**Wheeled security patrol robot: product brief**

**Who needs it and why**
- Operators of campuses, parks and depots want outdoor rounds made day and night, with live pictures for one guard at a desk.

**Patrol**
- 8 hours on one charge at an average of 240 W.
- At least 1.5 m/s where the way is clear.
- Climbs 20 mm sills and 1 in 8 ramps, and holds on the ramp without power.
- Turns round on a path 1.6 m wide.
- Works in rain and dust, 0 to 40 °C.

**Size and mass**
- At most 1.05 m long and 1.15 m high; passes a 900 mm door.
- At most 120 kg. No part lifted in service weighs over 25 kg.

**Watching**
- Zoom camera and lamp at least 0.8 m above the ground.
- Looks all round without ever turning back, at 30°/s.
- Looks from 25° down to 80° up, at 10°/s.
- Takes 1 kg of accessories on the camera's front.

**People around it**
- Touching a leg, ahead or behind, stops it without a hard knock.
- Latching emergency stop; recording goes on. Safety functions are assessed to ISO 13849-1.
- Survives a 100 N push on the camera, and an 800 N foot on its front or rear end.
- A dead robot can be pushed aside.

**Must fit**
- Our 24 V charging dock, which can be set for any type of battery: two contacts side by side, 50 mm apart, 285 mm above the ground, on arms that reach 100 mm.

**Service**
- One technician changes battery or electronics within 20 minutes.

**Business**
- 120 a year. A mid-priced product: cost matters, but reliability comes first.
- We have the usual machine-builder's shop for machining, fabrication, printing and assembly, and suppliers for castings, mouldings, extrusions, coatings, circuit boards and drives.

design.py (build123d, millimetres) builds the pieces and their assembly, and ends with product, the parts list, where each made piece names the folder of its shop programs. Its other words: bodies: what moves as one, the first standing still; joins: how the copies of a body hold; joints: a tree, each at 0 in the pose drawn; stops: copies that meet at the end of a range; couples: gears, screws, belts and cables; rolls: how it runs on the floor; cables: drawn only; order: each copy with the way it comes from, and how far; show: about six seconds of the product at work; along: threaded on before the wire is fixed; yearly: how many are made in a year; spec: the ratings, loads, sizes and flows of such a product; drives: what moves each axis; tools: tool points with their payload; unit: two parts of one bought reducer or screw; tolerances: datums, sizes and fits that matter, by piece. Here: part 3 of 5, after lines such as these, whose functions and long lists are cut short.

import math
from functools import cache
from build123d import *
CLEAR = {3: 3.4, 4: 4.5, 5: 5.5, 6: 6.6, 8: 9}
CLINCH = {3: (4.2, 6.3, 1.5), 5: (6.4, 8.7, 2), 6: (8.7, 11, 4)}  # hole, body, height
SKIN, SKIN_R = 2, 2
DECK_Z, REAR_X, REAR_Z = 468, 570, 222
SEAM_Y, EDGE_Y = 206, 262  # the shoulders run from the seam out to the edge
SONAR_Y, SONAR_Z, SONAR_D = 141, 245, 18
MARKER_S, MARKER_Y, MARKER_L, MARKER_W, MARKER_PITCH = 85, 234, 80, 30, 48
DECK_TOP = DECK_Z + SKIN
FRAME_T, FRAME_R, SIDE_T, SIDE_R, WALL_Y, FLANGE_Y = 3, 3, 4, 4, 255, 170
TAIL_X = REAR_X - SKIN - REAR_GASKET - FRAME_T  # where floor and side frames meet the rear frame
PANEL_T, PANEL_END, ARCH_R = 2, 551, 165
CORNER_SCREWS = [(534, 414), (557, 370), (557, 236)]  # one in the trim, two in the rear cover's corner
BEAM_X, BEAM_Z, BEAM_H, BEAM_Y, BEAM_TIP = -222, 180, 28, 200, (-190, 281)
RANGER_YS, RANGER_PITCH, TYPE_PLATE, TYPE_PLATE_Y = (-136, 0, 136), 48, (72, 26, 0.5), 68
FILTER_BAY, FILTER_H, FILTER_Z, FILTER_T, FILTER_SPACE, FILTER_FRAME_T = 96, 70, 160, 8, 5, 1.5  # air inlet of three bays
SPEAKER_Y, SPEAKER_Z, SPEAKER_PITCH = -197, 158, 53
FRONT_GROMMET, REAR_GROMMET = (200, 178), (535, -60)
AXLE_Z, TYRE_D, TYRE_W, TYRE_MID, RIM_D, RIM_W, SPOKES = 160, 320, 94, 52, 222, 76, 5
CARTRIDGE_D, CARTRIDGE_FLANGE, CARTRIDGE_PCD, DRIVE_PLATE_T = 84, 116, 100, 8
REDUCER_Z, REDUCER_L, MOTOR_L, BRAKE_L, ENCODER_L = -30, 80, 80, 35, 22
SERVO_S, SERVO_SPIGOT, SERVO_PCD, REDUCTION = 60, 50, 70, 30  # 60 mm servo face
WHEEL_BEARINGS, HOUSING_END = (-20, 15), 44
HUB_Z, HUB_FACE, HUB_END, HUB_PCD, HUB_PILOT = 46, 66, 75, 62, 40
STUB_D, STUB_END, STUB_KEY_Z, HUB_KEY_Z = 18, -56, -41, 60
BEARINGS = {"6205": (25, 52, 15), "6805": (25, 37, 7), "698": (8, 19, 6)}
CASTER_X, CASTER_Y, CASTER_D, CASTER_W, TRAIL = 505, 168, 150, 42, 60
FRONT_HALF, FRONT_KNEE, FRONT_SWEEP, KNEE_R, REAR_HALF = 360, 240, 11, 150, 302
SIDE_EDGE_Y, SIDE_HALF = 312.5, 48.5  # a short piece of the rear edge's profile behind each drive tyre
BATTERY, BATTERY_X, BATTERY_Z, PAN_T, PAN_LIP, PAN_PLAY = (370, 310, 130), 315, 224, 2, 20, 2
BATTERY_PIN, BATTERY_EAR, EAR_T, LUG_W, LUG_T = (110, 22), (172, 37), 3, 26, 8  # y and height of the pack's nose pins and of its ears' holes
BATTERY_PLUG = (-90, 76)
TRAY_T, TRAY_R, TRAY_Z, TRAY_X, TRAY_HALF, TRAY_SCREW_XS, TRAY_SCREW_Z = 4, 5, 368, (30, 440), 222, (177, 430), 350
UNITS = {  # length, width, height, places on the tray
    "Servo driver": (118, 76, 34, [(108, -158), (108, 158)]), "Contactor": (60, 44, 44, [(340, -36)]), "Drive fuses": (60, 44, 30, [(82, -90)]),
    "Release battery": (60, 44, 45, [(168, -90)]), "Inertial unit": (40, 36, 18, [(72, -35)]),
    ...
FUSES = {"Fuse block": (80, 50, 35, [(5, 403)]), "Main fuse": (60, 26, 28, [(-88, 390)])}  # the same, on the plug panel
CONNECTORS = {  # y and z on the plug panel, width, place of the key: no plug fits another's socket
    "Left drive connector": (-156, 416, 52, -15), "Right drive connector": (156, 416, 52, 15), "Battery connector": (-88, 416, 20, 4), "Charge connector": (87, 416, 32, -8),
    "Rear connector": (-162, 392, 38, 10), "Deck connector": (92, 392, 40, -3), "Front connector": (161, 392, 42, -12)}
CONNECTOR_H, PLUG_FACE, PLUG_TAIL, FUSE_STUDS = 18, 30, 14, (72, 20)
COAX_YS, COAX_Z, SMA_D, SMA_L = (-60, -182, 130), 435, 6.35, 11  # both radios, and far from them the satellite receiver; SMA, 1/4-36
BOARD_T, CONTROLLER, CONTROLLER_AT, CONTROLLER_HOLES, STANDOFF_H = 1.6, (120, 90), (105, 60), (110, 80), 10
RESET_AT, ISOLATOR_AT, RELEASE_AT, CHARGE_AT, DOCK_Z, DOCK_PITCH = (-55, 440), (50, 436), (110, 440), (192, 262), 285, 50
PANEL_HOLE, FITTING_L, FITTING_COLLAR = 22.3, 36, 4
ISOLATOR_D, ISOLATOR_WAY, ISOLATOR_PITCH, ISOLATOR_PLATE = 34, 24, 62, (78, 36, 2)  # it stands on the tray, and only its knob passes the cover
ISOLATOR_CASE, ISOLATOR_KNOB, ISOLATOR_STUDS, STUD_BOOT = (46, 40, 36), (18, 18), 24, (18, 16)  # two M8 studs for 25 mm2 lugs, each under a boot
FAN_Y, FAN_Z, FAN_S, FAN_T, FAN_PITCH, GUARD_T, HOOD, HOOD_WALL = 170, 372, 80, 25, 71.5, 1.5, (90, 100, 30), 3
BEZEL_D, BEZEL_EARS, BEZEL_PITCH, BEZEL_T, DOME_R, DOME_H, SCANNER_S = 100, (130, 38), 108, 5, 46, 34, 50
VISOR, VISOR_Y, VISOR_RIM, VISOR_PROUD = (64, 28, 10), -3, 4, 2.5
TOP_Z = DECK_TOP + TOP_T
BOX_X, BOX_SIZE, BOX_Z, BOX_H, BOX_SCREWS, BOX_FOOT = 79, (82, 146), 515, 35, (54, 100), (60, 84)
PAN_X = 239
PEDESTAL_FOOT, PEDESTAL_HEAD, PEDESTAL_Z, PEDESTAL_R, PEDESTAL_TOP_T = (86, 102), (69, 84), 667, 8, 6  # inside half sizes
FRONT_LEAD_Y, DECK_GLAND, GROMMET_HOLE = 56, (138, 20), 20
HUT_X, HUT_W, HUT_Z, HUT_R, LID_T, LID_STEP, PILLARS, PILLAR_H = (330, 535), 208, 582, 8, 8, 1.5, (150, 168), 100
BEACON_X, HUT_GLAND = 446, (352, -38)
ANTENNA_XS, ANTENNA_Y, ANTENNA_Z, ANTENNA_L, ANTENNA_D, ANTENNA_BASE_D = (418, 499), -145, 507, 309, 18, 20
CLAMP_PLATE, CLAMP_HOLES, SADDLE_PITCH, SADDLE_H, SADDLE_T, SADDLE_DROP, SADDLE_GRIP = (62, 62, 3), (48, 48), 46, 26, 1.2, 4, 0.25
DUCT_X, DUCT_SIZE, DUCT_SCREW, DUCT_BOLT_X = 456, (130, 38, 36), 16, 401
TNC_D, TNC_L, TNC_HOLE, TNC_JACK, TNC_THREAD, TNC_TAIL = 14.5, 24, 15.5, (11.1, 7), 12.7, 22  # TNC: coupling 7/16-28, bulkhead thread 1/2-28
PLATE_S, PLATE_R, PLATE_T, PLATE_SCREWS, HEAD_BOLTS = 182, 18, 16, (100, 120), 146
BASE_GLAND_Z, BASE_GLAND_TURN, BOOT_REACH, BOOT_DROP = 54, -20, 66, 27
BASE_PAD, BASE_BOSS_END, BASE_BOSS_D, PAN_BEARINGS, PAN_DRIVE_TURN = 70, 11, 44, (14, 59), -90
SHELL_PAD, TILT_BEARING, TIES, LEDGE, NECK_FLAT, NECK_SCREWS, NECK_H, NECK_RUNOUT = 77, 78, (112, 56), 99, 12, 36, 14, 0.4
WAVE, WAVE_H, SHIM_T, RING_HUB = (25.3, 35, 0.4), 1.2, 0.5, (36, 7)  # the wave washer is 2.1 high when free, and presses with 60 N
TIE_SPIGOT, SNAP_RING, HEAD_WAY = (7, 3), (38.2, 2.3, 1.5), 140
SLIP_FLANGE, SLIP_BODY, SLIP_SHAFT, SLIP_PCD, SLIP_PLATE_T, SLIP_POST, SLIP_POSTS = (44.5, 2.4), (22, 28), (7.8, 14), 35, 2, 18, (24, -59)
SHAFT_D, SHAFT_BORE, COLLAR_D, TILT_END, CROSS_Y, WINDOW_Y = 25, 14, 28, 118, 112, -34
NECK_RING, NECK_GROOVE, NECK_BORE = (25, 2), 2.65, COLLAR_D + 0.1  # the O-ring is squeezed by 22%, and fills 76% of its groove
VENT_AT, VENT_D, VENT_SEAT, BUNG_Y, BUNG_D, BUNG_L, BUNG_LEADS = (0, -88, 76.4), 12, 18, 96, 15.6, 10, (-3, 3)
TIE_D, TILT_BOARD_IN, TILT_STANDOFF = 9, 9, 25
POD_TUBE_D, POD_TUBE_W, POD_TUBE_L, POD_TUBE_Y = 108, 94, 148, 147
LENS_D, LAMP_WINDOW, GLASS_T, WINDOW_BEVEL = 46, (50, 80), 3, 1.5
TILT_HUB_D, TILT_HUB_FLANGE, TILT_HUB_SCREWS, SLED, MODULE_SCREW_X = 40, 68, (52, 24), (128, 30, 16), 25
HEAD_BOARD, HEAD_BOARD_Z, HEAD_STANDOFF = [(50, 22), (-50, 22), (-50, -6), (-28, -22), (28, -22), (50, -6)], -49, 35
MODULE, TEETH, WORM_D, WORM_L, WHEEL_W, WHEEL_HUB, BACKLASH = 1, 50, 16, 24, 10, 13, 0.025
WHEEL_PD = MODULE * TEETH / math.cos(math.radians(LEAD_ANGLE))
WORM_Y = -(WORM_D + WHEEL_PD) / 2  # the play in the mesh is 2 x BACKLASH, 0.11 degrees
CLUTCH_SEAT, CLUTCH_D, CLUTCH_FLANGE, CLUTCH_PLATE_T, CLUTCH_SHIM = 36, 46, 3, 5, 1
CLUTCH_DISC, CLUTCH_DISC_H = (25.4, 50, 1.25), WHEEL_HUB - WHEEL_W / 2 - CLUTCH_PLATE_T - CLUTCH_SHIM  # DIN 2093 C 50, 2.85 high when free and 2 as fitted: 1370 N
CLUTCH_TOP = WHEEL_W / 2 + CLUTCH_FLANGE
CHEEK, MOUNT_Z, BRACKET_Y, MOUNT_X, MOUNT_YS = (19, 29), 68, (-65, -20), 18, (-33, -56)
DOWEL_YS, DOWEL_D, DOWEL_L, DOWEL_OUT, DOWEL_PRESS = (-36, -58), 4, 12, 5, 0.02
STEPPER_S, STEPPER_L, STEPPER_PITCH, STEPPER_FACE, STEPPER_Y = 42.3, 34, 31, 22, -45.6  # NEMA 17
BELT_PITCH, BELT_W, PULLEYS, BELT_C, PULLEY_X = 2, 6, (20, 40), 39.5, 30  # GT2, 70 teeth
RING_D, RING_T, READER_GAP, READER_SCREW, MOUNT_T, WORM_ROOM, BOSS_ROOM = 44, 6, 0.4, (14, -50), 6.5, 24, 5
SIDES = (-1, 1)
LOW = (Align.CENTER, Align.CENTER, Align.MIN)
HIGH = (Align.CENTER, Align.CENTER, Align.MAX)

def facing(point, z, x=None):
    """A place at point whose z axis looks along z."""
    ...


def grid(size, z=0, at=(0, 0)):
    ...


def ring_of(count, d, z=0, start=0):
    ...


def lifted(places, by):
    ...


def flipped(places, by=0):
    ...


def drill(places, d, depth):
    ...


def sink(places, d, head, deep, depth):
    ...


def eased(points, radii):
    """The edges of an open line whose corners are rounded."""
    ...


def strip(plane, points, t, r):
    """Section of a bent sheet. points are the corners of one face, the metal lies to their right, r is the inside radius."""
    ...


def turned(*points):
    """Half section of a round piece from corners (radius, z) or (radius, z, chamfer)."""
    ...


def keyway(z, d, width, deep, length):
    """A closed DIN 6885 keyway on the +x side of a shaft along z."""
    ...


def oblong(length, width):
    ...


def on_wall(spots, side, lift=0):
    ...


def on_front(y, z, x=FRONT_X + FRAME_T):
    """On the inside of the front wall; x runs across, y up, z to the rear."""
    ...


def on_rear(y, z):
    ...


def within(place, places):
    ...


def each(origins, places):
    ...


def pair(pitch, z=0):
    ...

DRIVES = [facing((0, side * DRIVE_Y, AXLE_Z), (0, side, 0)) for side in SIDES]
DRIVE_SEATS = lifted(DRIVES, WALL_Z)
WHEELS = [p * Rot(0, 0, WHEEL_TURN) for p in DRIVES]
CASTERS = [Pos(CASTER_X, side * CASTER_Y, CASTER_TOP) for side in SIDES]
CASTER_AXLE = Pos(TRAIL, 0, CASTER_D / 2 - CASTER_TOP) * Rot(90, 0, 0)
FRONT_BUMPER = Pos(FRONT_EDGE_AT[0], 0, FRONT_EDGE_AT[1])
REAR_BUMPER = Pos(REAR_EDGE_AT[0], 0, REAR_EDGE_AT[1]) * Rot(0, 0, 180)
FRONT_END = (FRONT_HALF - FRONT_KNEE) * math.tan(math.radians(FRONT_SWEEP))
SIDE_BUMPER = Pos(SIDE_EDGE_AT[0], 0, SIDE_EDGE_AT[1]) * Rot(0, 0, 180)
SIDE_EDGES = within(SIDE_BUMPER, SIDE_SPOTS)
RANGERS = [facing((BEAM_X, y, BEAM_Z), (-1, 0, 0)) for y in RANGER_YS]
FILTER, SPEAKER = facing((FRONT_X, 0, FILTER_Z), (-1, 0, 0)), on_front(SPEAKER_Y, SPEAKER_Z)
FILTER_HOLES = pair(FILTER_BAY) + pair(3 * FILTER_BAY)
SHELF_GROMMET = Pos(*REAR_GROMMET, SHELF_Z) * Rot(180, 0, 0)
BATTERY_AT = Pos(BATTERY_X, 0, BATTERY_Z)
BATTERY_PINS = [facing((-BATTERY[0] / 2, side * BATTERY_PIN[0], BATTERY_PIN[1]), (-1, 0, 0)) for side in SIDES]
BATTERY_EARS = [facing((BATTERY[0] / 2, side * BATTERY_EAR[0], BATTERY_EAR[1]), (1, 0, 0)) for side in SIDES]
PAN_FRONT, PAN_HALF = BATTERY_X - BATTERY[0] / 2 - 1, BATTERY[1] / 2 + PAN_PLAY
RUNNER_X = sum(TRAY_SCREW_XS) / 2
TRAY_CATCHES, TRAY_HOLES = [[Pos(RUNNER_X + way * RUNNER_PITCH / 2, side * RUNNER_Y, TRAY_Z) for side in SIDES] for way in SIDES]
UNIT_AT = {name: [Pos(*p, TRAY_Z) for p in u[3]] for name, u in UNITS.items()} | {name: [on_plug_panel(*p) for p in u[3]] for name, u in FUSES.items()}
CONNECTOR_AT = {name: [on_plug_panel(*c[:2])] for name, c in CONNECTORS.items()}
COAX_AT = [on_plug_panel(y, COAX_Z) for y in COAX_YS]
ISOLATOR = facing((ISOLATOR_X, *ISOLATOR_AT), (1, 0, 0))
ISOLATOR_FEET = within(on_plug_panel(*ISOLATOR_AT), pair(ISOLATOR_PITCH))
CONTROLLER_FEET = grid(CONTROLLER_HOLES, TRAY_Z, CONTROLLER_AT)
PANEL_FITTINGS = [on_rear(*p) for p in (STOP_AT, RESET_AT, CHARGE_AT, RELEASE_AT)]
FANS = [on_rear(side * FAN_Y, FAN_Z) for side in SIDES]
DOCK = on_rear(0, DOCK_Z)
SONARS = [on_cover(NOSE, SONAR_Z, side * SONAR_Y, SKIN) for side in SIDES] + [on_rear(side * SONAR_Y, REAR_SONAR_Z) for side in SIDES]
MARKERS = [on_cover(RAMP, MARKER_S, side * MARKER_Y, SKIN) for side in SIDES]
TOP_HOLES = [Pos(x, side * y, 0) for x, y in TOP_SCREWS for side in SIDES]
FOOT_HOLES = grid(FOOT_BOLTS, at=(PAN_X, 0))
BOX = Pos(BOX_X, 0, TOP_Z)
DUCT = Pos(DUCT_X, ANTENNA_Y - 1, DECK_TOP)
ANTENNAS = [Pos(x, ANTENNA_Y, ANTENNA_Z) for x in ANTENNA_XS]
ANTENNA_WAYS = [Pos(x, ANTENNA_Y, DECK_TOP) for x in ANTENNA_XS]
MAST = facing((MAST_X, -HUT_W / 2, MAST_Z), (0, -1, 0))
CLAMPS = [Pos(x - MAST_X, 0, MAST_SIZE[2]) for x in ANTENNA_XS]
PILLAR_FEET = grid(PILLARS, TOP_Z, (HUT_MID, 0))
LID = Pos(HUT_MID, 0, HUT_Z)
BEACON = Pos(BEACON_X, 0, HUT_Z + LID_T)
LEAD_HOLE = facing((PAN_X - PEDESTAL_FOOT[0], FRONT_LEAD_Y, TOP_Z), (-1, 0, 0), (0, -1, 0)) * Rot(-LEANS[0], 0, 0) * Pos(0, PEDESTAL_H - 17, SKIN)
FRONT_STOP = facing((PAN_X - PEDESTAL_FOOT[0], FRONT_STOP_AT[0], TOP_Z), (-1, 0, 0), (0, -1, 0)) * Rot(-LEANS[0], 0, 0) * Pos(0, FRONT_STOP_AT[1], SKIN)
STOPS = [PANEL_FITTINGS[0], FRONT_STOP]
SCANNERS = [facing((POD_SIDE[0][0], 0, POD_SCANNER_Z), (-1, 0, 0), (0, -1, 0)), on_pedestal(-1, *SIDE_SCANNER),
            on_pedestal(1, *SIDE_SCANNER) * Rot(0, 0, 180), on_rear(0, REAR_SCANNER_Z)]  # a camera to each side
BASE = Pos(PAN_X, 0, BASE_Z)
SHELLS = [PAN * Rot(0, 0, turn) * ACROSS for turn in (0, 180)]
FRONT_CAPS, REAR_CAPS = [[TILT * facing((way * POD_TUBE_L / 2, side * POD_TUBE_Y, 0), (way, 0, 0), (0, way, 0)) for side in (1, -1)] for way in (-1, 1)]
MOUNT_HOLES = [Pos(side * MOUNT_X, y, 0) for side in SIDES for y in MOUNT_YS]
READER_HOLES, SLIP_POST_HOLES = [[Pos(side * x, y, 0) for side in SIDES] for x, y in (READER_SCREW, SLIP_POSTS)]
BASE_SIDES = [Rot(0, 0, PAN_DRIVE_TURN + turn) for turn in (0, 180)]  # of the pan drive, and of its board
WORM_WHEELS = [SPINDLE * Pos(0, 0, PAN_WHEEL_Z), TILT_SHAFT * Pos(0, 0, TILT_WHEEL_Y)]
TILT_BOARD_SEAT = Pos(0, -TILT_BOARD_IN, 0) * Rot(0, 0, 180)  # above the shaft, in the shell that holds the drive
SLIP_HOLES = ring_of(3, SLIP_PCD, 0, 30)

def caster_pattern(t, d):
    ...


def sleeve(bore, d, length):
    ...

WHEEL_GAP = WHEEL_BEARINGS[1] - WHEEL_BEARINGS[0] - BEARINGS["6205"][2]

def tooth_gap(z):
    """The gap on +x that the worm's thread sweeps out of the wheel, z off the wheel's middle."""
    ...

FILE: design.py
def make_worm_wheel():  # greased
    r, bore, face = WHEEL_PD / 2 + 1.5 * MODULE, CLUTCH_SEAT / 2, WHEEL_W / 2
    gap = Solid.make_loft([tooth_gap(k * (face + 0.1) / 3) for k in range(-3, 4)])
    with BuildPart() as wheel:
        revolve(turned((bore, -face, 0.5), (r, -face), (r, face), (bore, face, 0.5)))
        Torus(-WORM_Y, WORM_D / 2 - MODULE, mode=Mode.SUBTRACT)  # throat
        with PolarLocations(0, TEETH, 180 / TEETH):
            add(gap, mode=Mode.SUBTRACT)
    return wheel.part


def keyed_ring(*section):
    with BuildPart() as ring:
        revolve(turned(*section))
        Box(SHAFT_D / 2 + 2.8, 6, 2 * WHEEL_HUB, align=(Align.MIN, Align.CENTER, Align.CENTER), mode=Mode.SUBTRACT)  # DIN 6885 keyway, P9
    return ring.part


def make_clutch_hub():
    """Its sleeve ends short of the plate, so that the spring presses on the wheel."""
    bore, seat, face = SHAFT_D / 2, CLUTCH_SEAT / 2 - 0.02, WHEEL_W / 2
    return keyed_ring((bore, 0.5 - face, 0.5), (seat, 0.5 - face, 0.5), (seat, face), (CLUTCH_D / 2, face, 0.3), (CLUTCH_D / 2, CLUTCH_TOP, 0.3), (bore, CLUTCH_TOP, 0.3))


def make_clutch_plate():
    """Bevelled to clear the worm."""
    bore, r, face = SHAFT_D / 2 + 0.03, CLUTCH_DISC[1] / 2 + 0.5, -WHEEL_W / 2
    return keyed_ring((bore, face - CLUTCH_PLATE_T, 0.3), (r, face - CLUTCH_PLATE_T, 0.3), (r, face, r - CLUTCH_D / 2), (bore, face, 0.3))


# ================================================================ Boards
def bare_board(outline, holes, d):
    with BuildPart() as board:
        with BuildSketch():
            Polygon(*outline, align=None)
        extrude(amount=BOARD_T)
        drill(lifted(holes, BOARD_T), d, BOARD_T)
    return board.part


CONTROLLER_OUTLINE = [(a * CONTROLLER[0] / 2, b * CONTROLLER[1] / 2) for a, b in ((-1, -1), (1, -1), (1, 1), (-1, 1))]
HEAD_BOARD_HOLES = within(Pos(0, -HEAD_BOARD_Z, 0), MOUNT_HOLES)


def make_controller_board():
    return bare_board(CONTROLLER_OUTLINE, grid(CONTROLLER_HOLES), 3.2)


def make_head_board():
    """Drives one axis; one stands in the base beside the pan motor, one in a shell beside the tilt motor."""
    return bare_board(HEAD_BOARD, HEAD_BOARD_HOLES, 4.3)


# ================================================================ Standard parts
HEADS = {"ISO4762": {3: (5.5, 3), 4: (7, 4), 5: (8.5, 5), 6: (10, 6), 8: (13, 8)}, "ISO7380": {3: (5.7, 1.65), 4: (7.6, 2.2), 5: (9.5, 2.75), 6: (10.5, 3.3)},
         "ISO10642": {4: (9, 2.48)}, "TAPPING": {3.5: (6.6, 2.9), 4.2: (8, 3.5)}, "ISO4026": {3: (3, 0), 4: (4, 0)}}
CIRCLIPS = {52: (55, 2, 4.7, 6.7, 7.6), 19: (20, 1, 2.2, 4.1, 5), 25: (23.9, 1.2, 3, 4.4, 4.2)}  # groove, thickness, width, lug, gap; 25 is on a shaft


def hexagon(across, z, height):
    corners = [p.position for p in ring_of(6, across / math.cos(math.radians(30)), z)]
    return Solid.extrude(Face(Wire.make_polygon(corners)), (0, 0, height))


def round_part(*points):
    with BuildPart() as part:
        revolve(turned(*points))
    return part.part


@cache
def make_screw(size):
    kind, numbers = size.split()
    d, length = map(float, numbers.lstrip("M").split("x"))
    (head, h), r = HEADS[kind][d], d / 2
    top = {"ISO4762": [(r, 0), (head / 2, 0), (head / 2, h, d / 12), (0, h)], "ISO10642": [(r, -h), (head / 2, 0), (0, 0)], "ISO4026": [(r, 0), (0, 0)]}.get(
        kind, [(r, 0), (head / 2, 0), (head / 2, 0.25 * h), (0.41 * head, 0.7 * h), (0.27 * head, h), (0, h)])
    with BuildPart() as screw:
        revolve(turned((0, -length), (r, -length, 0.12 * d), *top))
        add(hexagon(d * (0.75 if kind == "ISO4762" else 0.5), top[-1][1], -0.35 * d), mode=Mode.SUBTRACT)
    return screw.part


def make_nut(d, across, height):
    with BuildPart() as nut:
        add(hexagon(across, 0, height))
        Hole(d / 2)
    return nut.part


def make_dowel():
    return round_part((0, 0), (DOWEL_D / 2, 0, 0.4), (DOWEL_D / 2, DOWEL_L, 0.4), (0, DOWEL_L))


def make_shoulder_screw():
    with BuildPart() as screw:
        revolve(turned((0, -8), (3, -8, 0.6), (3, 0), (4, 0), (4, TRAY_T + 1), (6.5, TRAY_T + 1), (6.5, TRAY_T + 6.5, 0.5), (0, TRAY_T + 6.5)))
        add(hexagon(4, TRAY_T + 6.5, -3.3), mode=Mode.SUBTRACT)
    return screw.part


def make_thumb_screw():
    return round_part((0, -10), (3, -10, 0.6), (3, 0), (12, 0, 0.5), (12, 5, 0.5), (0, 5))


def make_disc_spring(size, height):
    bore, d, t = size
    return round_part((bore / 2, 0), (d / 2, height - t), (d / 2, height), (bore / 2, t))


def make_neck_ring():
    bore, cord = NECK_RING
    with BuildPart() as ring:
        Torus((bore + cord) / 2, cord / 2)
    return ring.part


def make_vent():
    with BuildPart() as vent:
        revolve(turned((0, -6), (VENT_D / 2, -6, 0.6), (VENT_D / 2, 0), (7.5, 0), (7.5, 7, 1), (0, 7)))
        add(hexagon(15.2, 1, 4))
    return vent.part

def make_bung(leads):
    """Shuts a housing off from the tilt shaft's bore, and grips its leads. Its two ribs seal, and have room to bulge."""
    core, rib = SHAFT_BORE / 2 - 0.3, BUNG_D / 2
    ribs = [p for z in (0.3 * BUNG_L, 0.8 * BUNG_L) for p in ((core, z - 2), (rib, z - 0.4), (rib, z), (core, z + 0.6))]
    with BuildPart() as bung:
        revolve(turned((0, 0), (core, 0), *ribs, (core, BUNG_L), (0, BUNG_L)))
        drill([Pos(0, y, BUNG_L) for y in leads], 4, BUNG_L)
    return bung.part


def make_desiccant():
    with BuildPart() as sachet:
        Box(36, 56, 8, align=HIGH)
        chamfer(sachet.edges().group_by(Axis.Z)[0], 3)
    return sachet.part


def make_wave_washer():
    (bore, d, t), turns = WAVE, [math.radians(10 * k) for k in range(36)]
    rims = [Edge.make_spline([(r * math.cos(a), r * math.sin(a), (WAVE_H - t) / 2 * (1 + math.cos(3 * a))) for a in turns], periodic=True) for r in (bore / 2, d / 2)]
    with BuildPart() as washer:
        extrude(Face.make_surface_from_curves(*rims), amount=t, dir=(0, 0, 1))
    return washer.part


def make_snap_ring():
    """It has no lugs, and so clears the spindle's collar and the bearing's inner ring."""
    groove, width, t = SNAP_RING
    with BuildPart() as ring:
        add(make_plain_ring(groove - 2 * width, groove, t))
        Box(9, groove, t, align=(Align.CENTER, Align.MAX, Align.MIN), mode=Mode.SUBTRACT)
    return ring.part


def make_plain_ring(bore, d, length):
    return round_part((bore / 2, 0), (d / 2, 0), (d / 2, length), (bore / 2, length))


def make_clinch_nut(d):
    hole, body, height = CLINCH[d]
    return round_part((d / 2, -0.9), (hole / 2, -0.9), (hole / 2, 0), (body / 2, 0), (body / 2, height), (d / 2, height))


def make_insert():
    return round_part((1.5, -4), (2, -4), (2, 0), (1.5, 0))


def make_standoff(d, length, stud=0, tapped=True):
    """Tapped at the top; at the foot a stud, or tapped too."""
    with BuildPart() as standoff:
        add(hexagon(1.5 * d + 1, 0, length))
        if tapped:
            drill([Pos(0, 0, length)], d, min(12, length - 3))
        if stud:
            Cylinder(d / 2, stud, align=HIGH)
        else:
            drill(flipped([Pos(0, 0, 0)]), d, 12)
    return standoff.part


def make_bearing_ring(size, outer):
    """The row of balls is drawn as a ridge of the outer ring that runs in the inner ring's groove"""
    bore, d, width = BEARINGS[size]
    seat, race = (d if outer else bore) / 2, bore / 2 + 0.16 * (d - bore) + 0.15 * outer
    groove = [(race, 0.7 * width), (race - 0.06 * (d - bore), 0.55 * width), (race - 0.06 * (d - bore), 0.45 * width), (race, 0.3 * width)]
    return round_part((seat, 0, 0.3), (seat, width, 0.3), (race, width), *groove, (race, 0))


def make_circlip(size):
    groove, t, width, lug, gap = CIRCLIPS[size]
    r, out = groove / 2, 1 if groove < size else -1
    with BuildPart() as clip:
        with BuildSketch():
            with Locations((0, out * 0.2 * width)):
                Circle(r + 0.8 * width if out > 0 else 2 * r)
                if out < 0:
                    Circle(r - 0.8 * width, mode=Mode.SUBTRACT)
            with Locations((0, -r)):
                Rectangle(gap + 8, 2 * lug)
            Circle(r + lug * (out > 0), mode=Mode.INTERSECT)
            if out > 0:
                Circle(r, mode=Mode.SUBTRACT)
            Rectangle(gap, size, align=(Align.CENTER, Align.MAX), mode=Mode.SUBTRACT)
        extrude(amount=t)
    return clip.part


def make_seal(shaft, bore):
    """Type A, 7 wide, the air side on z = 0; drawn as fitted, with its rim and lip pressed to size."""
    r, out = shaft / 2, bore / 2
    return round_part((r + 1.5, 0), (out, 0, 0.5), (out, 7, 0.5), (out - 2, 7), (out - 2, 2), (r + 2.4, 2), (r + 2.4, 6.6), (r + 1.5, 6.6), (r, 5), (r + 1.5, 2))


def make_key(width, height, length):
    with BuildPart() as key:
        extrude(oblong(length, width), amount=height)
    return key.part


def make_ring_nut():
    with BuildPart() as nut:
        revolve(turned((12.5, 0), (16, 0), (19, 1.7), (19, 7, 0.5), (12.5, 7)))
        with PolarLocations(19, 4):
            Box(4, 5, 16, mode=Mode.SUBTRACT)
    return nut.part


def make_gland():
    with BuildPart() as gland:
        revolve(turned((0, -8), (8, -8), (8, 2), (7.6, 2), (7.6, 5.5), (10.6, 5.5), (10.6, 20), (7.6, 25), (0, 25)))
        add(hexagon(19, 0, 3.5))
        Hole(4.6)
    return gland.part


def make_head_plug():
    """Panel socket and plug; the ribbed boot bends down."""
    line = Wire(eased([(0, 0, 25), (0, 0, BOOT_REACH), (0, -BOOT_DROP, BOOT_REACH)], [BOOT_DROP - 2]))
    with BuildPart() as plug:
        revolve(turned((0, -8), (8, -8), (8, 5.5), (10.6, 5.5), (10.6, 20), (7.6, 25), (0, 25)))
        add(hexagon(19, 0, 3.5))
        with BuildSketch(Plane.XY.offset(25)):
            Circle(5.5)
        sweep(path=line)
        with Locations(*[Location(Plane(line @ (k / 10), z_dir=line % (k / 10))) for k in range(1, 10)]):
            Cylinder(7.5, 2.6)
    return plug.part


def make_grommet(panel):
    """Its inner lip is the smaller one, and is pushed through the hole."""
    r = GROMMET_HOLE / 2
    return round_part((r - 2.5, 2), (r + 2.5, 2, 0.8), (r + 2.5, 0), (r, 0), (r, -panel), (r + 1.5, -panel), (r + 1.5, -panel - 2, 0.8), (r - 2.5, -panel - 2))


# ================================================================ Wheels and their drives
BEAD_R, BEAD_HALF, GROOVE_PITCH, SIPES = 101.6, 34, 17, 30
MOTOR_Z = REDUCER_Z - REDUCER_L
BRAKE_Z = MOTOR_Z - MOTOR_L
FLANGE_T, MOTOR_KEY_Z = 8, MOTOR_Z + 17
RIM_HOLES = flipped(ring_of(6, HUB_PCD, HUB_FACE))
MOTOR_HOLES = flipped(ring_of(4, SERVO_PCD, MOTOR_Z, 45))


def make_tyre():
    r, half = TYRE_D / 2, TYRE_W / 2
    with BuildPart() as tyre:
        with BuildSketch(Plane.XZ * Pos(0, TYRE_MID)):
            with BuildLine():
                Polyline((112, 26), (BEAD_R, 26), (BEAD_R, BEAD_HALF), (RIM_D / 2 + 0.5, BEAD_HALF), (RIM_D / 2 + 1, 40))
                ThreePointArc((RIM_D / 2 + 1, 40), (131, half), (r - 11, 42))
                ThreePointArc((r - 11, 42), (r - 5, 36), (r - 2, 28))
                ThreePointArc((r - 13, 28), (131, half - 8), (112, 26))
                mirror(about=Plane.XZ)
                ThreePointArc((r - 2, 28), (r, 0), (r - 2, -28))
                ThreePointArc((r - 13, 28), (r - 10, 0), (r - 13, -28))
            make_face()
            with Locations(*[(r, k * GROOVE_PITCH) for k in (-1, 0, 1)]):
                Rectangle(9, 3.5, mode=Mode.SUBTRACT)
        revolve()
        with Locations(*[p * Pos(0, 0, side * 34) * Rot(0, -side * 28, 0) for side in SIDES for p in ring_of(SIPES, TYRE_D - 5, TYRE_MID, 2 * side)]):
            Box(9, 3, 26, mode=Mode.SUBTRACT)
        with Locations(*[p * Pos(0, 0, side * GROOVE_PITCH / 2) * Rot(side * 30, 0, 0) for side in SIDES for p in ring_of(SIPES, TYRE_D, TYRE_MID, 180 / SIPES + 2 * side)]):
            Box(7, 2, GROOVE_PITCH + 2, mode=Mode.SUBTRACT)  # slanted cuts across the two middle ribs
    return tyre.part


def make_rim():
    lip, back, face, dish = RIM_D / 2, TYRE_MID - RIM_W / 2, TYRE_MID + RIM_W / 2, HUB_FACE + 3
    with BuildPart() as rim:
        revolve(turned((HUB_PILOT / 2, HUB_FACE, 0.5), (98, HUB_FACE), (98, back), (lip, back, 1), (lip, TYRE_MID - BEAD_HALF), (BEAD_R, TYRE_MID - BEAD_HALF), (BEAD_R, TYRE_MID + BEAD_HALF),
                       (lip, TYRE_MID + BEAD_HALF), (lip, face, 1), (105, face), (98, face - 6), (92, dish), (41, dish), (39, face - 10), (33, face - 3), (HUB_PILOT / 2, face - 3, 0.5)))
        with BuildSketch(Plane.XY.offset(dish)):
            with PolarLocations(0, SPOKES):
                for side in SIDES:
                    Polygon(*[(28, side * 3), (99.5, side * 8), (98.5, side * 15), (28, side * 11)][::side], align=None)
        extrude(amount=face - 4.5 - dish)
        drill(RIM_HOLES, 8, 12.5)
    return rim.part


def make_hub_cap():
    r = HUB_PILOT / 2
    bead = [(r - 0.4, -6), (r + 0.25, -4.6), (r + 0.25, -4), (r - 0.4, -3)]
    return round_part((r - 1.6, -6), *bead, (r - 0.4, 0), (24, 0), (24, 1.4), (20, 3.6), (11, 6.2), (0, 7), (0, 5.7), (11, 4.9), (r - 1.6, 2.6))


def make_reducer_case():
    with BuildPart() as case:
        for z, t, turn in ((REDUCER_Z - FLANGE_T, FLANGE_T, 45), (MOTOR_Z, 20, 0)):
            with BuildSketch(Plane.XY.offset(z)):
                RectangleRounded(SERVO_S, SERVO_S, 4, rotation=turn)
            extrude(amount=t)
        revolve(turned((0, MOTOR_Z), (SERVO_S / 2 - 0.5, MOTOR_Z), (SERVO_S / 2 - 0.5, REDUCER_Z), (SERVO_SPIGOT / 2, REDUCER_Z), (SERVO_SPIGOT / 2, REDUCER_Z + 3), (0, REDUCER_Z + 3)))
        revolve(turned((0, MOTOR_Z), (SERVO_SPIGOT / 2, MOTOR_Z), (SERVO_SPIGOT / 2, MOTOR_Z + 4), (12.1, MOTOR_Z + 4), (12.1, -80.1), (23.1, -80.1), (23.1, -59.9), (16.1, -59.9), (16.1, 0), (0, 0)), mode=Mode.SUBTRACT)
        drill(ring_of(4, SERVO_PCD, REDUCER_Z), CLEAR[5], FLANGE_T)
        drill(MOTOR_HOLES, 5, 12)
    return case.part


def keyed_hub(section, d, width, to, z, length):
    with BuildPart() as hub:
        revolve(turned(*section))
        with BuildSketch(Plane.XY.offset(z)):
            Circle(d / 2)
            Rectangle(to, width, align=(Align.MIN, Align.CENTER))
        extrude(amount=length, mode=Mode.SUBTRACT)
    return hub.part


def make_reducer_output():
    return keyed_hub([(0, -75), (23, -75), (23, -60), (16, -60), (16, REDUCER_Z + 3), (0, REDUCER_Z + 3)], STUB_D, 6, 11.8, STUB_END - 2, 40)


def make_reducer_input():
    return keyed_hub([(0, MOTOR_Z + 5), (12, MOTOR_Z + 5), (12, -80), (16, -80), (16, -75.1), (0, -75.1)], 14, 5, 9.3, MOTOR_Z, 31)


def servo_block(top, length, bore):
    """A length of the motor's square body, with its corners cut away for the screws."""
    with BuildPart() as block:
        with BuildSketch(Plane.XY.offset(top)):
            Rectangle(SERVO_S, SERVO_S)
            with GridLocations(SERVO_S, SERVO_S, 2, 2):
                RectangleRounded(21.5, 21.5, 5, mode=Mode.SUBTRACT)
            Circle(bore / 2, mode=Mode.SUBTRACT)
        extrude(amount=-length)
        with Locations((0, 0, top - length / 2)):
            for side in SIDES:  # sockets
                with Locations((0, side * (SERVO_S / 2 + 2), 0)):
                    Box(16, 4, 14)
    return block.part


def make_motor_stator():
    with BuildPart() as stator:
        with BuildSketch(Plane.XY.offset(MOTOR_Z)):
            RectangleRounded(SERVO_S, SERVO_S, 4)
        extrude(amount=-FLANGE_T)
        with Locations((0, 0, MOTOR_Z)):
            Cylinder(SERVO_SPIGOT / 2, 3, align=LOW)
        drill([Pos(0, 0, MOTOR_Z + 3)], 14.2, FLANGE_T + 3)
        drill(flipped(MOTOR_HOLES), CLEAR[5], FLANGE_T)
        add(servo_block(MOTOR_Z - FLANGE_T, MOTOR_L - FLANGE_T, 33))
    return stator.part


def make_motor_rotor():
    end, front = BRAKE_Z - BRAKE_L - 10, MOTOR_Z - FLANGE_T - 0.1
    with BuildPart() as rotor:
        revolve(turned((0, end), (5, end), (5, BRAKE_Z + 0.1), (16, BRAKE_Z + 0.1), (16, front), (7, front), (7, MOTOR_Z + 30, 0.5), (0, MOTOR_Z + 30)))
        keyway(MOTOR_KEY_Z, 14, 5, 3, 20)
    return rotor.part


def make_motor_brake():
    return servo_block(BRAKE_Z, BRAKE_L, 10.2)


def make_motor_encoder():
    return servo_block(BRAKE_Z - BRAKE_L, ENCODER_L, 10.2)


def make_caster_plate():
    with BuildPart() as plate:
        add(caster_pattern(5, CLEAR[8]).moved(Pos(0, 0, -5)))
        revolve(turned((0, -5), (37, -5), (37, -11.9, 2), (10, -11.9), (10, -24.1), (14, -24.1), (14, -28), (0, -28)))
    return plate.part


def make_caster_fork():
    axle, inside = CASTER_AXLE.position, CASTER_W / 2 + 2
    with BuildPart() as fork:
        with BuildSketch(Plane.XZ):
            Polygon((-30, -20), (-30, -34), (axle.X - 11, axle.Z - 8.6), (axle.X + 14, axle.Z + 2), (44, -20), align=None)
            with Locations((axle.X, axle.Z)):
                Circle(14.5)
        extrude(amount=inside + 4, both=True)
        with Locations((0, 0, -24)):
            Box(200, 2 * inside, 150, align=HIGH, mode=Mode.SUBTRACT)
        revolve(turned((0, -12), (40, -12, 2), (40, -20), (0, -20)))
        drill([Pos(0, 0, 0)], 20.2, 30)
        with Locations(CASTER_AXLE):
            Cylinder(6, 2 * inside + 26)
            for side in SIDES:
                add(hexagon(19, side * (inside + 4), side * 7.5))
    return fork.part


def make_caster_hub():
    r, half = CASTER_D / 2 - 17, CASTER_W / 2
    side = [(6.05, half + 1.9), (17, half + 1.9), (21, 8), (r - 12, 8), (r - 4, half), (r, half)]
    return round_part(*side, *[(a, -b) for a, b in side[::-1]])


def make_caster_tyre():
    with BuildPart() as tyre:
        Cylinder(CASTER_D / 2, CASTER_W)
        fillet(tyre.edges().filter_by(GeomType.CIRCLE), 9)
        Hole(CASTER_D / 2 - 17)
    return tyre.part


# ================================================================ Electric units of the body
def make_battery():
    (length, width, height), (plug_y, plug_z) = BATTERY, BATTERY_PLUG
    with BuildPart() as battery:
        Box(*BATTERY, align=LOW)
        with Locations(*BATTERY_PINS):
            add(round_part((0, 0), (5, 0), (5, 6), (3, 14), (0, 14)))
        with Locations(*BATTERY_EARS):
            Box(2 * (BATTERY_EAR[0] - width / 2), LUG_W, EAR_T, align=HIGH)
            Hole(CLEAR[8] / 2, EAR_T)
        with Locations((length / 2, 0, height / 2)):  # handle
            Box(32, 110, 12, align=(Align.MIN, Align.CENTER, Align.CENTER))
            Box(24, 94, 12, align=(Align.MIN, Align.CENTER, Align.CENTER), mode=Mode.SUBTRACT)
        with Locations((length / 2, plug_y, plug_z)):  # socket with its angled plug
            Box(25, 56, 26, align=(Align.MIN, Align.CENTER, Align.CENTER))
    return battery.part


def make_unit(name):
    """A closed case with two ears, ribs and a row of sockets on top."""
    length, width, height, _ = (UNITS | FUSES)[name]
    with BuildPart() as unit:
        Box(length + 22, min(width, 24), 2, align=LOW)
        Box(length, width, height - 5, align=LOW)
        Box(length - 6, 12, height, align=LOW)
        with Locations(*[(0, side * y, 0) for side in SIDES for y in range(14, width // 2 - 2, 7)] or [(0, 0, 0)]):
            Box(length - 6, 2, height - 1, align=LOW)
        drill(pair(length + 12, 2), CLEAR[4], 2)
        if name == "Fuse block":  # its outputs reach through the panel
            Box(*FUSE_STUDS, PLUG_TAIL, align=HIGH)
    return unit.part


def make_panel_connector(name):
    """A flanged socket with its keyed plug latched in."""
    (width, key), height = CONNECTORS[name][2:], CONNECTOR_H
    with BuildPart() as connector:
        Box(width + 24, height + 4, 2, align=LOW)
        with Locations((0, 0, -PLUG_TAIL)):
            Box(width, height, PLUG_TAIL + 9, align=LOW)
            Box(width - 2, height - 2, PLUG_TAIL + PLUG_FACE, align=LOW)
        with Locations((0, 0, 5)):  # latches
            Box(width + 3, 8, 18, align=LOW)
        with Locations((key, height / 2, 0)):
            Box(3, 3, 20, align=LOW)
        drill(pair(width + 12, 2), CLEAR[4], 2)
    return connector.part


def make_coax_bulkhead():
    with BuildPart() as bulkhead:
        revolve(turned((0, -PLUG_TAIL), (SMA_D / 2, -PLUG_TAIL, 0.4), (SMA_D / 2, SMA_L, 0.4), (0, SMA_L)))
        add(hexagon(9.5, 0, 2))
    return bulkhead.part


def make_speaker():
    with BuildPart() as speaker:
        with BuildSketch():
            RectangleRounded(66, 66, 6)
            Circle(29, mode=Mode.SUBTRACT)
        extrude(amount=2)
        revolve(turned((0, 14), (9, 14), (29, 2), (31, 2), (17, 19), (22, 19), (22, 33), (0, 33)))
        drill(grid((SPEAKER_PITCH, SPEAKER_PITCH), 2), CLEAR[3], 2)
    return speaker.part


def make_fan():
    with BuildPart() as fan:
        with BuildSketch():
            RectangleRounded(FAN_S, FAN_S, 4)
            Circle(FAN_S / 2 - 2, mode=Mode.SUBTRACT)
        extrude(amount=FAN_T)
        Cylinder(16, FAN_T - 2, align=LOW)
        with PolarLocations(27, 4, 45):
            Box(24, 4, 3, align=LOW)
        with Locations(*[p * Rot(50, 0, 0) for p in ring_of(7, 51, 13)]):
            Box(21, 20, 1.2)
        drill(grid((FAN_PITCH, FAN_PITCH), FAN_T), CLEAR[4], FAN_T)
    return fan.part


def make_fan_guard():
    with BuildPart() as guard:
        with BuildSketch():
            RectangleRounded(FAN_S, FAN_S, 4)
            for r in range(37, 6, -8):
                Circle(r, mode=Mode.SUBTRACT)
                Circle(r - 6)
            Circle(5, mode=Mode.SUBTRACT)
            with PolarLocations(22, 4, 45):
                Rectangle(32, 2)
        extrude(amount=GUARD_T)
        drill(grid((FAN_PITCH, FAN_PITCH), GUARD_T), CLEAR[4], GUARD_T)
    return guard.part


def make_stop_collar():
    return round_part((0, -13), (11, -13), (11, 0), (14.75, 0), (14.75, 11, 1.2), (9.2, 11), (9.2, 5), (0, 5))


def make_stop_head():
    with BuildPart() as head:
        revolve(turned((0, 5), (9.1, 5), (9.1, 20), (20, 20, 1), (20, 39), (0, 39)))
        fillet(head.edges().group_by(Axis.Z)[-1], 9.5)
    return head.part


def make_stop_contacts():
    with BuildPart() as block:
        with Locations((0, 0, -13)):
            Box(38, 20, 34, align=HIGH)
    return block.part


def make_panel_fitting(head, height):
    """Button, switch or capped socket for a 22.3 hole."""
    return round_part((0, -FITTING_L), (10, -FITTING_L), (10, -13), (11, -13), (11, 0), (head / 2, 0), (head / 2, FITTING_COLLAR, 1), (9, FITTING_COLLAR), (9, height, 1.5), (0, height))


def make_isolator():
    """Its case lies behind the plate; its M22 bush passes through, and takes a round nut."""
    back, (knob, height) = -ISOLATOR_PLATE[2], ISOLATOR_KNOB
    with BuildPart() as isolator:
        with BuildSketch(Plane.XY.offset(back)):
            RectangleRounded(*ISOLATOR_CASE[:2], 8)
        extrude(amount=-ISOLATOR_CASE[2])
        revolve(turned((0, back), (11, back), (11, FITTING_COLLAR), (knob / 2, FITTING_COLLAR), (knob / 2, height, 1.5), (0, height)))
        with Locations(*pair(ISOLATOR_STUDS, back - ISOLATOR_CASE[2])):
            Cylinder(STUD_BOOT[0] / 2, STUD_BOOT[1], align=HIGH)
    return isolator.part


def make_isolator_nut():
    return round_part((11, 0), (ISOLATOR_D / 2, 0), (ISOLATOR_D / 2, FITTING_COLLAR, 1), (11, FITTING_COLLAR))


DOCK_HOLES = flipped(pair(2 * DOCK_PITCH + 10))


def make_dock_block():
    with BuildPart() as block:
        with BuildSketch():
            RectangleRounded(2 * DOCK_PITCH + 30, 44, 6)
        extrude(amount=12)
        drill(pair(DOCK_PITCH, 12), 6, 12)
        drill(DOCK_HOLES, 4, 9)
    return block.part


def make_dock_contact():
    with BuildPart() as contact:
        Box(36, 32, 3, align=LOW)
        Cylinder(3, 26, align=HIGH)
        add(hexagon(10, -12, -5))
    return contact.part


def make_sonar():
    return round_part((0, -32), (SONAR_D / 2, -32), (SONAR_D / 2, 0), (12, 0), (12, 2.5, 1), (8.5, 2.5), (8.5, 1.5), (7.5, 1.5), (7, 3), (0, 3.5))


def make_ranger():
    with BuildPart() as ranger:
        extrude(oblong(RANGER_PITCH + 14, 18), amount=8)
        chamfer(ranger.edges().group_by(Axis.Z)[-1], 1)
        sink(pair(RANGER_PITCH, 8), 3, 6.4, 2, 8)
        drill(pair(16, 8), 10, 1.5)
    return ranger.part


def make_marker_frame():
    with BuildPart() as frame:
        with BuildSketch():
            RectangleRounded(MARKER_L, MARKER_W, 7)
        extrude(amount=7)
        chamfer(frame.edges().group_by(Axis.Z)[-1], 1.5)
        extrude(Pos(0, 0, 7) * oblong(MARKER_L - 16, MARKER_W - 14), amount=-1.5, mode=Mode.SUBTRACT)
        drill(flipped(pair(MARKER_PITCH)), 3, 5)
    return frame.part


def make_marker_lens():
    with BuildPart() as lens:
        extrude(oblong(MARKER_L - 16, MARKER_W - 14), amount=1.5)
        with GridLocations(6.5, 0, 8, 1):
            Cone(3, 1.8, 2.5, align=LOW)
    return lens.part


def make_scanner():
    with BuildPart() as scanner:
        with Locations(Pos(0, 0, DOME_H - DOME_R) * Rot(0, 90, 0)):
            Sphere(DOME_R - 2.55)
        split(bisect_by=Plane.XY)
        Box(SCANNER_S, SCANNER_S, 20, align=HIGH)
        with Locations((0, VISOR_Y, DOME_H - 6)):  # lens
            Cylinder(8, 5, align=LOW)
    return scanner.part


def make_beacon_base():
    with BuildPart() as base:
        revolve(turned((0, 0), (31, 0), (31, 9, 1), (0, 9)))
        drill(flipped(pair(36)), 4, 8)
    return base.part


def make_beacon_lens():
    ribs = [p for k in range(5) for p in ((30 - 0.2 * k, 5 * k), (30.8 - 0.2 * k, 5 * k + 2.5))]
    return round_part((0, 0), *ribs, (29, 25), (28.5, 31), (24, 35), (0, 36))


def make_antenna():
    r, base, (jack, deep) = ANTENNA_D / 2, ANTENNA_BASE_D / 2, TNC_JACK
    plug = [(0, deep - TNC_L), (jack / 2, deep - TNC_L), (jack / 2, -TNC_L, 0.4), (TNC_D / 2, -TNC_L, 0.8), (TNC_D / 2, 0)]
    return round_part(*plug, (base, 0, 0.5), (base, 76), (base + 0.6, 76), (base + 0.6, 80), (r, 80), (r, ANTENNA_L - 8), (r + 0.5, ANTENNA_L - 8), (r + 0.5, ANTENNA_L, 1.5), (0, ANTENNA_L))


def make_antenna_socket():
    """Closes its hole in the deck with an O-ring under its hexagon. The antenna screws onto it, and the lead leaves sideways below the deck."""
    jack, r, top = TNC_JACK[0] / 2, TNC_THREAD / 2, ANTENNA_Z - DECK_TOP - TNC_L + TNC_JACK[1]
    with BuildPart() as socket:
        revolve(turned((0, -TNC_TAIL), (jack, -TNC_TAIL, 0.5), (jack, -10), (r, -10, 0.5), (r, 1), (jack, 1), (jack, top, 0.5), (0, top)))
        add(hexagon(17.5, 0, 3))
    return socket.part


def make_antenna_saddle():
    """A little lower than the antenna is thick, so that it grips."""
    r, top, end = ANTENNA_BASE_D / 2, ANTENNA_BASE_D - SADDLE_GRIP, CLAMP_PLATE[0] / 2 - 1
    with BuildPart() as saddle:
        extrude(strip(Plane.XZ, [(end, 0), (r, 0), (r, top), (-r, top), (-r, 0), (-end, 0)], SADDLE_T, (1.5, r, r, 1.5)), amount=SADDLE_H / 2, both=True)
        drill(pair(SADDLE_PITCH, SADDLE_T), CLEAR[4], SADDLE_T)
    return saddle.part


def make_satellite_antenna():
    return round_part((0, 0), (23, 0), (23, 15, 4), (0, 15))


# ================================================================ Electric units of the head
PULLEY_HUBS, PULLEY_L, PULLEY_HUB_L = {20: (5, 16, 16, 3), 40: (8, 18, 28, 4)}, 16, 7  # bore, hub, flange, set screw
BELT_X = PULLEY_X + (PULLEY_HUB_L + PULLEY_L) / 2
STEPPER_HOLES = grid((STEPPER_PITCH, STEPPER_PITCH))
MODULE_HOLES = pair(2 * MODULE_SCREW_X, POD_TUBE_W / 2 - 6 - SLED[2])
MODULE_SIDE = -20


def pulley_radius(teeth):
    return teeth * BELT_PITCH / (2 * math.pi) - 0.254


def make_stepper():
    with BuildPart() as motor:
        Box(STEPPER_S, STEPPER_S, STEPPER_L, align=HIGH)
        chamfer(motor.edges().filter_by(Axis.Z), 4.5)
        Cylinder(11, 2, align=LOW)
        drill([Pos(0, 0, 2)], 5.2, 10)
        drill(STEPPER_HOLES, 3, 4.5)
    return motor.part


def make_stepper_shaft():
    with BuildPart() as shaft:
        revolve(turned((0, -7.9), (2.5, -7.9), (2.5, 24, 0.3), (0, 24)))
        with Locations((2, 0, 9)):
            Box(1, 5, 15, align=(Align.MIN, Align.CENTER, Align.MIN), mode=Mode.SUBTRACT)
    return shaft.part


def make_pulley(teeth):
    (bore, hub, flange, screw), r = PULLEY_HUBS[teeth], pulley_radius(teeth)
    with BuildPart() as pulley:
        revolve(turned((bore / 2, 0), (hub / 2, 0), (hub / 2, PULLEY_HUB_L), (flange / 2, PULLEY_HUB_L), (flange / 2, PULLEY_HUB_L + 1), (r, PULLEY_HUB_L + 1),
                       (r, PULLEY_L - 1), (flange / 2, PULLEY_L - 1), (flange / 2, PULLEY_L), (bore / 2, PULLEY_L)))
        with Locations(*ring_of(teeth, 2 * r, (PULLEY_HUB_L + PULLEY_L) / 2)):
            Box(1.5, 1.2, PULLEY_L - PULLEY_HUB_L - 2, mode=Mode.SUBTRACT)
        drill([facing((hub / 2, 0, PULLEY_HUB_L / 2), (1, 0, 0))], screw, hub / 2)
    return pulley.part


def make_belt():  # drawn without its teeth
    with BuildPart() as belt:
        with BuildSketch():
            for more, mode in ((0.8, Mode.ADD), (0, Mode.SUBTRACT)):
                small, large = [pulley_radius(n) + more for n in PULLEYS]
                lean = math.asin((large - small) / BELT_C)
                u, v = -math.sin(lean), math.cos(lean)
                with BuildLine(mode=Mode.PRIVATE) as loop:
                    ThreePointArc((small * u, small * v), (-small, 0), (small * u, -small * v))
                    Line((small * u, -small * v), (BELT_C + large * u, -large * v))
                    ThreePointArc((BELT_C + large * u, -large * v), (BELT_C + large, 0), (BELT_C + large * u, large * v))
                    Line((BELT_C + large * u, large * v), (small * u, small * v))
                make_face(loop.edges(), mode=mode)
        extrude(amount=BELT_W / 2, both=True)
    return belt.part


RING_SETS = [Rot(0, 0, turn) * facing((RING_HUB[0] / 2, 0, -RING_HUB[1] / 2), (1, 0, 0)) for turn in (90, 180)]


def make_encoder_ring():
    return sleeve(SHAFT_D, RING_D, RING_T)


def make_tilt_encoder_ring():
    with BuildPart() as ring:
        add(make_encoder_ring())
        revolve(turned((SHAFT_D / 2, 1), (SHAFT_D / 2, -RING_HUB[1], 0.3), (RING_HUB[0] / 2, -RING_HUB[1], 0.3), (RING_HUB[0] / 2, 1)))
        drill(RING_SETS, 4, (RING_HUB[0] - SHAFT_D) / 2 + 1)
    return ring.part


def make_encoder_reader():
    """Its face is tangent to the ring; the gap is set with a feeler."""
    face, (x, y) = -RING_D / 2 - READER_GAP, READER_SCREW
    with BuildPart() as reader:
        with BuildSketch():
            Polygon((-x - 5, y - 5), (x + 5, y - 5), (x + 5, face - 16), (9, face), (-9, face), (-x - 5, face - 16), align=None)
        extrude(amount=-RING_T)
        drill(READER_HOLES, CLEAR[3], RING_T)
    return reader.part


def make_slip_ring_stator():
    (flange, t), (body, length), bore = SLIP_FLANGE, SLIP_BODY, SLIP_SHAFT[0] / 2 + 0.1
    with BuildPart() as stator:
        revolve(turned((0, -length), (body / 2, -length, 1), (body / 2, -t), (flange / 2, -t), (flange / 2, 0), (bore, 0), (bore, -10.1), (0, -10.1)))
        drill(SLIP_HOLES, CLEAR[3], t)
    return stator.part


def make_slip_ring_rotor():
    return round_part((0, -10), (SLIP_SHAFT[0] / 2, -10), (SLIP_SHAFT[0] / 2, SLIP_SHAFT[1], 0.6), (0, SLIP_SHAFT[1]))


def make_slip_ring_coupling():
    """Rubber, tight in the spindle and on the rotor: it turns the rotor, and takes up what the two are out of line."""
    return sleeve(SLIP_SHAFT[0] - 0.3, SHAFT_BORE + 0.3, 9)


def module_body(front):
    with BuildPart() as body:
        with Locations((-52, 0, MODULE_SIDE)):
            Box(front + 52, 56, MODULE_HOLES[0].position.Z - MODULE_SIDE, align=(Align.MIN, Align.CENTER, Align.MIN))
        drill(MODULE_HOLES, 4, 7)
    return body.part


def make_camera():
    with BuildPart() as camera:
        add(module_body(40))
        add(facing((0, 0, 0), (1, 0, 0)) * round_part((0, 40), (22, 40), (22, 73), (19, 73), (17, 69), (0, 72)))
    return camera.part


def make_lamp():
    with BuildPart() as lamp:
        add(module_body(62))
        extrude(Plane(facing((62, 0, 0), (1, 0, 0))) * oblong(LAMP_WINDOW[1] - 2, LAMP_WINDOW[0] - 2), amount=8)
        with Locations(*[facing((70, y, z), (1, 0, 0)) for y, z in [(-29, 0), (0, 0), (29, 0), (-15, -12), (-15, 12), (15, -12), (15, 12)]]):
            Cone(7.5, 4, 3.5, align=LOW)
    return lamp.part


def make_camera_glass():
    return round_part((0, 0), (LENS_D / 2 + 4, 0), (LENS_D / 2 + 4, GLASS_T), (0, GLASS_T))


# ================================================================ Where every copy stands; left before right, pan before tilt
HERE, OVER = Pos(0, 0, 0), Rot(180, 0, 0)
KEY_SEAT = lambda r, z: Location(Plane((r, 0, z), (0, 0, 1), (1, 0, 0)))
PANELS = [Pos(0, side * (WALL_Y + PANEL_T / 2), 0) for side in SIDES]
FRONT_ENDS = [FRONT_BUMPER * facing((FRONT_END, side * FRONT_HALF, 0), (math.tan(math.radians(FRONT_SWEEP)), side, 0)) for side in SIDES]
TILT_SEATS = lifted(SHELLS, TILT_BEARING)
PAN_SEATS = [BASE * Pos(0, 0, z) for z in PAN_BEARINGS]
WHEEL_SEATS = [Pos(0, 0, z) for z in WHEEL_BEARINGS]
WORM_SEATS = [Pos(0, 0, -CHEEK[0] - BEARINGS["698"][2]), Pos(0, 0, CHEEK[0])]
BOARD_SEATS = [BASE * BASE_SIDES[1] * Pos(0, 0, BASE_PAD), SHELLS[0] * TILT_BOARD_SEAT * Pos(0, 0, SHELL_PAD)]
HEAD_BOARDS = [p * Pos(0, HEAD_BOARD_Z, -height) * Rot(0, 180, 0) for p, height in zip(BOARD_SEATS, (HEAD_STANDOFF, TILT_STANDOFF))]
RUNNERS = [Pos(RUNNER_X, 0, 0) * Rot(0, 0, turn) for turn in (180, 0)]
EARS = within(BATTERY_AT, BATTERY_EARS)
CORNERS = [p for side in SIDES for p in on_wall(CORNER_SCREWS, side)]
TILT_WHEEL = WORM_WHEELS[1]
CONTROLLER_BOARD_AT = Pos(*CONTROLLER_AT, TRAY_Z + STANDOFF_H)

CAPS = [FRONT_CAPS[0], REAR_CAPS[0], FRONT_CAPS[1], REAR_CAPS[1]]
HEAD_CORNERS = grid((HEAD_BOLTS, HEAD_BOLTS), 0, (PAN_X, 0))

AT = {
    "Floor": [HERE], "Left side frame": [HERE], "Right side frame": [HERE], "Bridge": [HERE], "Rear bar": [Pos(TAIL_X, 0, DECK_Z)], "Front beam": [HERE],
    "Rear frame": [facing((TAIL_X, 0, 0), (1, 0, 0))], "Rear gasket": [facing((TAIL_X + FRAME_T, 0, 0), (1, 0, 0))], "Type plate": [facing((BEAM_X, TYPE_PLATE_Y, BEAM_Z), (-1, 0, 0))],
    "Drive plate": lifted(DRIVE_SEATS, -SIDE_T - DRIVE_PLATE_T), "Caster doubler": CASTERS,
    "Battery tray": [Pos(PAN_FRONT, 0, BATTERY_Z)], "Battery stop": [facing((PAN_FRONT, 0, BATTERY_Z), (1, 0, 0))], "Battery lug": lifted(EARS, -EAR_T), "Battery": [BATTERY_AT],
    "Tray runner": RUNNERS, "Tray catch": lifted(TRAY_CATCHES, -TRAY_T), "Electronics tray": [HERE], "Thumb screw": TRAY_HOLES, **CONNECTOR_AT,
    "Coax bulkhead": COAX_AT, "Coax nut": flipped(COAX_AT, -TRAY_T),
    "Isolator post": ISOLATOR_FEET, "Isolator plate": lifted([ISOLATOR], -ISOLATOR_PLATE[2]), "Isolator gasket": flipped([on_rear(*ISOLATOR_AT)], -SKIN),
    "Filter": [FILTER], "Filter spacer": within(FILTER, FILTER_HOLES), "Filter frame": lifted([FILTER], FILTER_SPACE),
    "Speaker": [SPEAKER], "Grommet": [on_front(*FRONT_GROMMET), SHELF_GROMMET], "Range sensor": RANGERS,
    "Side panel": PANELS, "Left fender": [HERE], "Right fender": [HERE], "Centre cover": [HERE], "Left shoulder": [HERE], "Right shoulder": [HERE],
    "Shoulder trim": [Pos(0, side * (EDGE_Y + SKIN / 2), 0) for side in SIDES], "Rear cover": [HERE], "Corner standoff": CORNERS, "Nose pod": [HERE],
    "Scanner": SCANNERS, "Scanner bezel": SCANNERS, "Bezel insert": within(SCANNERS[0], pair(BEZEL_PITCH)), "Bezel nut": flipped(each(SCANNERS[1:], pair(BEZEL_PITCH)), -SKIN),
    "Ultrasonic sensor": SONARS, "Sensor nut": flipped(SONARS, -SKIN), "Marker lamp": MARKERS, "Marker lens": lifted(MARKERS, 5.5),
    "Deck nut": flipped(TOP_HOLES, DECK_Z), "Bridge nut": flipped(FOOT_HOLES, DECK_Z - FRAME_T), "Top plate": [Pos(0, 0, DECK_TOP)],
    "Left pedestal": [HERE], "Right pedestal": [HERE], "Pedestal top": [Pos(PAN_X, 0, PEDESTAL_Z)], "Pedestal foot": [HERE], "Pedestal grommet": [LEAD_HOLE],
    "Left rear housing": [HERE], "Right rear housing": [HERE], "Rear lid": [LID], "Lid pillar": PILLAR_FEET,
    "Beacon": [BEACON], "Beacon lens": lifted([BEACON], 9), "Cable gland": [Pos(*HUT_GLAND, HUT_Z + LID_T), Pos(*DECK_GLAND, TOP_Z)],
    "Antenna socket": ANTENNA_WAYS, "Antenna nut": flipped(ANTENNA_WAYS, -SKIN), "Antenna washer": lifted(ANTENNA_WAYS, DUCT_SIZE[2]),
    "Antenna bracket": [MAST], "Clamp plate": within(MAST, CLAMPS), "Antenna saddle": each(within(MAST, CLAMPS), [Pos(0, -SADDLE_DROP, CLAMP_PLATE[2])]),
    "Antenna": ANTENNAS, "Cable duct": [DUCT], "Deck box foot": [BOX], "Deck box": lifted([BOX], BOX_Z - TOP_Z), "Satellite antenna": lifted([BOX], BOX_Z - TOP_Z + 9),
    "Stop button": STOPS, "Stop button head": STOPS, "Stop button contacts": STOPS, "Reset button": PANEL_FITTINGS[1:2],
    "Isolator": [ISOLATOR], "Isolator nut": [ISOLATOR], "Charge socket": PANEL_FITTINGS[2:3], "Release switch": PANEL_FITTINGS[3:], "Panel nut": flipped([*PANEL_FITTINGS, FRONT_STOP], -SKIN),
    "Fan": flipped(FANS, -SKIN), "Fan guard": flipped(FANS, -SKIN - FAN_T), "Fan hood": FANS,
    "Dock block": [DOCK], "Dock contact": within(DOCK, pair(DOCK_PITCH, 12)),
    **UNIT_AT, "Controller board": [CONTROLLER_BOARD_AT], "Controller standoff": CONTROLLER_FEET,
    "Front bumper": [FRONT_BUMPER], "Front rail": [FRONT_BUMPER], "Front edge": [FRONT_BUMPER], "Front plug": FRONT_ENDS,
    "Rear bumper": [REAR_BUMPER], "Rear rail": [REAR_BUMPER], "Rear edge": [REAR_BUMPER], "Rear plug": [REAR_BUMPER * facing((0, side * REAR_HALF, 0), (0, side, 0)) for side in SIDES],
    "Side bumper": [SIDE_BUMPER], "Side rail": SIDE_EDGES, "Side edge": SIDE_EDGES, "Side plug": each(SIDE_EDGES, [facing((0, side * SIDE_HALF, 0), (0, side, 0)) for side in SIDES]),
    "Caster plate": CASTERS, "Caster fork": CASTERS, "Caster hub": each(CASTERS, [CASTER_AXLE]), "Caster tyre": each(CASTERS, [CASTER_AXLE]),
    "Wheel housing": DRIVES, "Wheel shaft": WHEELS, "Wheel hub": WHEELS, "Wheel washer": lifted(WHEELS, HUB_END), "Rim": WHEELS, "Tyre": WHEELS, "Hub cap": lifted(WHEELS, TYRE_MID + RIM_W / 2 - 3),
    "Wheel bearing inner": each(WHEELS, WHEEL_SEATS), "Wheel bearing outer": each(DRIVES, WHEEL_SEATS),
    "Wheel inner spacer": lifted(WHEELS, WHEEL_BEARINGS[1] - WHEEL_GAP), "Wheel outer spacer": lifted(DRIVES, WHEEL_BEARINGS[1] - WHEEL_GAP),
    "Wheel bore circlip": lifted(DRIVES, WHEEL_BEARINGS[1] + BEARINGS["6205"][2]), "Wheel shaft circlip": lifted(WHEELS, WHEEL_BEARINGS[0] - 1.2), "Wheel seal": flipped(DRIVES, HOUSING_END),
    "Stub key": each(WHEELS, [KEY_SEAT(STUB_D / 2 - 3.5, STUB_KEY_Z)]), "Hub key": each(WHEELS, [KEY_SEAT(BEARINGS["6205"][0] / 2 - 4, HUB_KEY_Z)]), "Motor key": each(WHEELS, [KEY_SEAT(4, MOTOR_KEY_Z)]),
    "Reducer case": DRIVES, "Reducer output": WHEELS, "Reducer input": WHEELS, "Motor stator": DRIVES, "Motor rotor": WHEELS, "Motor brake": DRIVES, "Motor encoder": DRIVES,
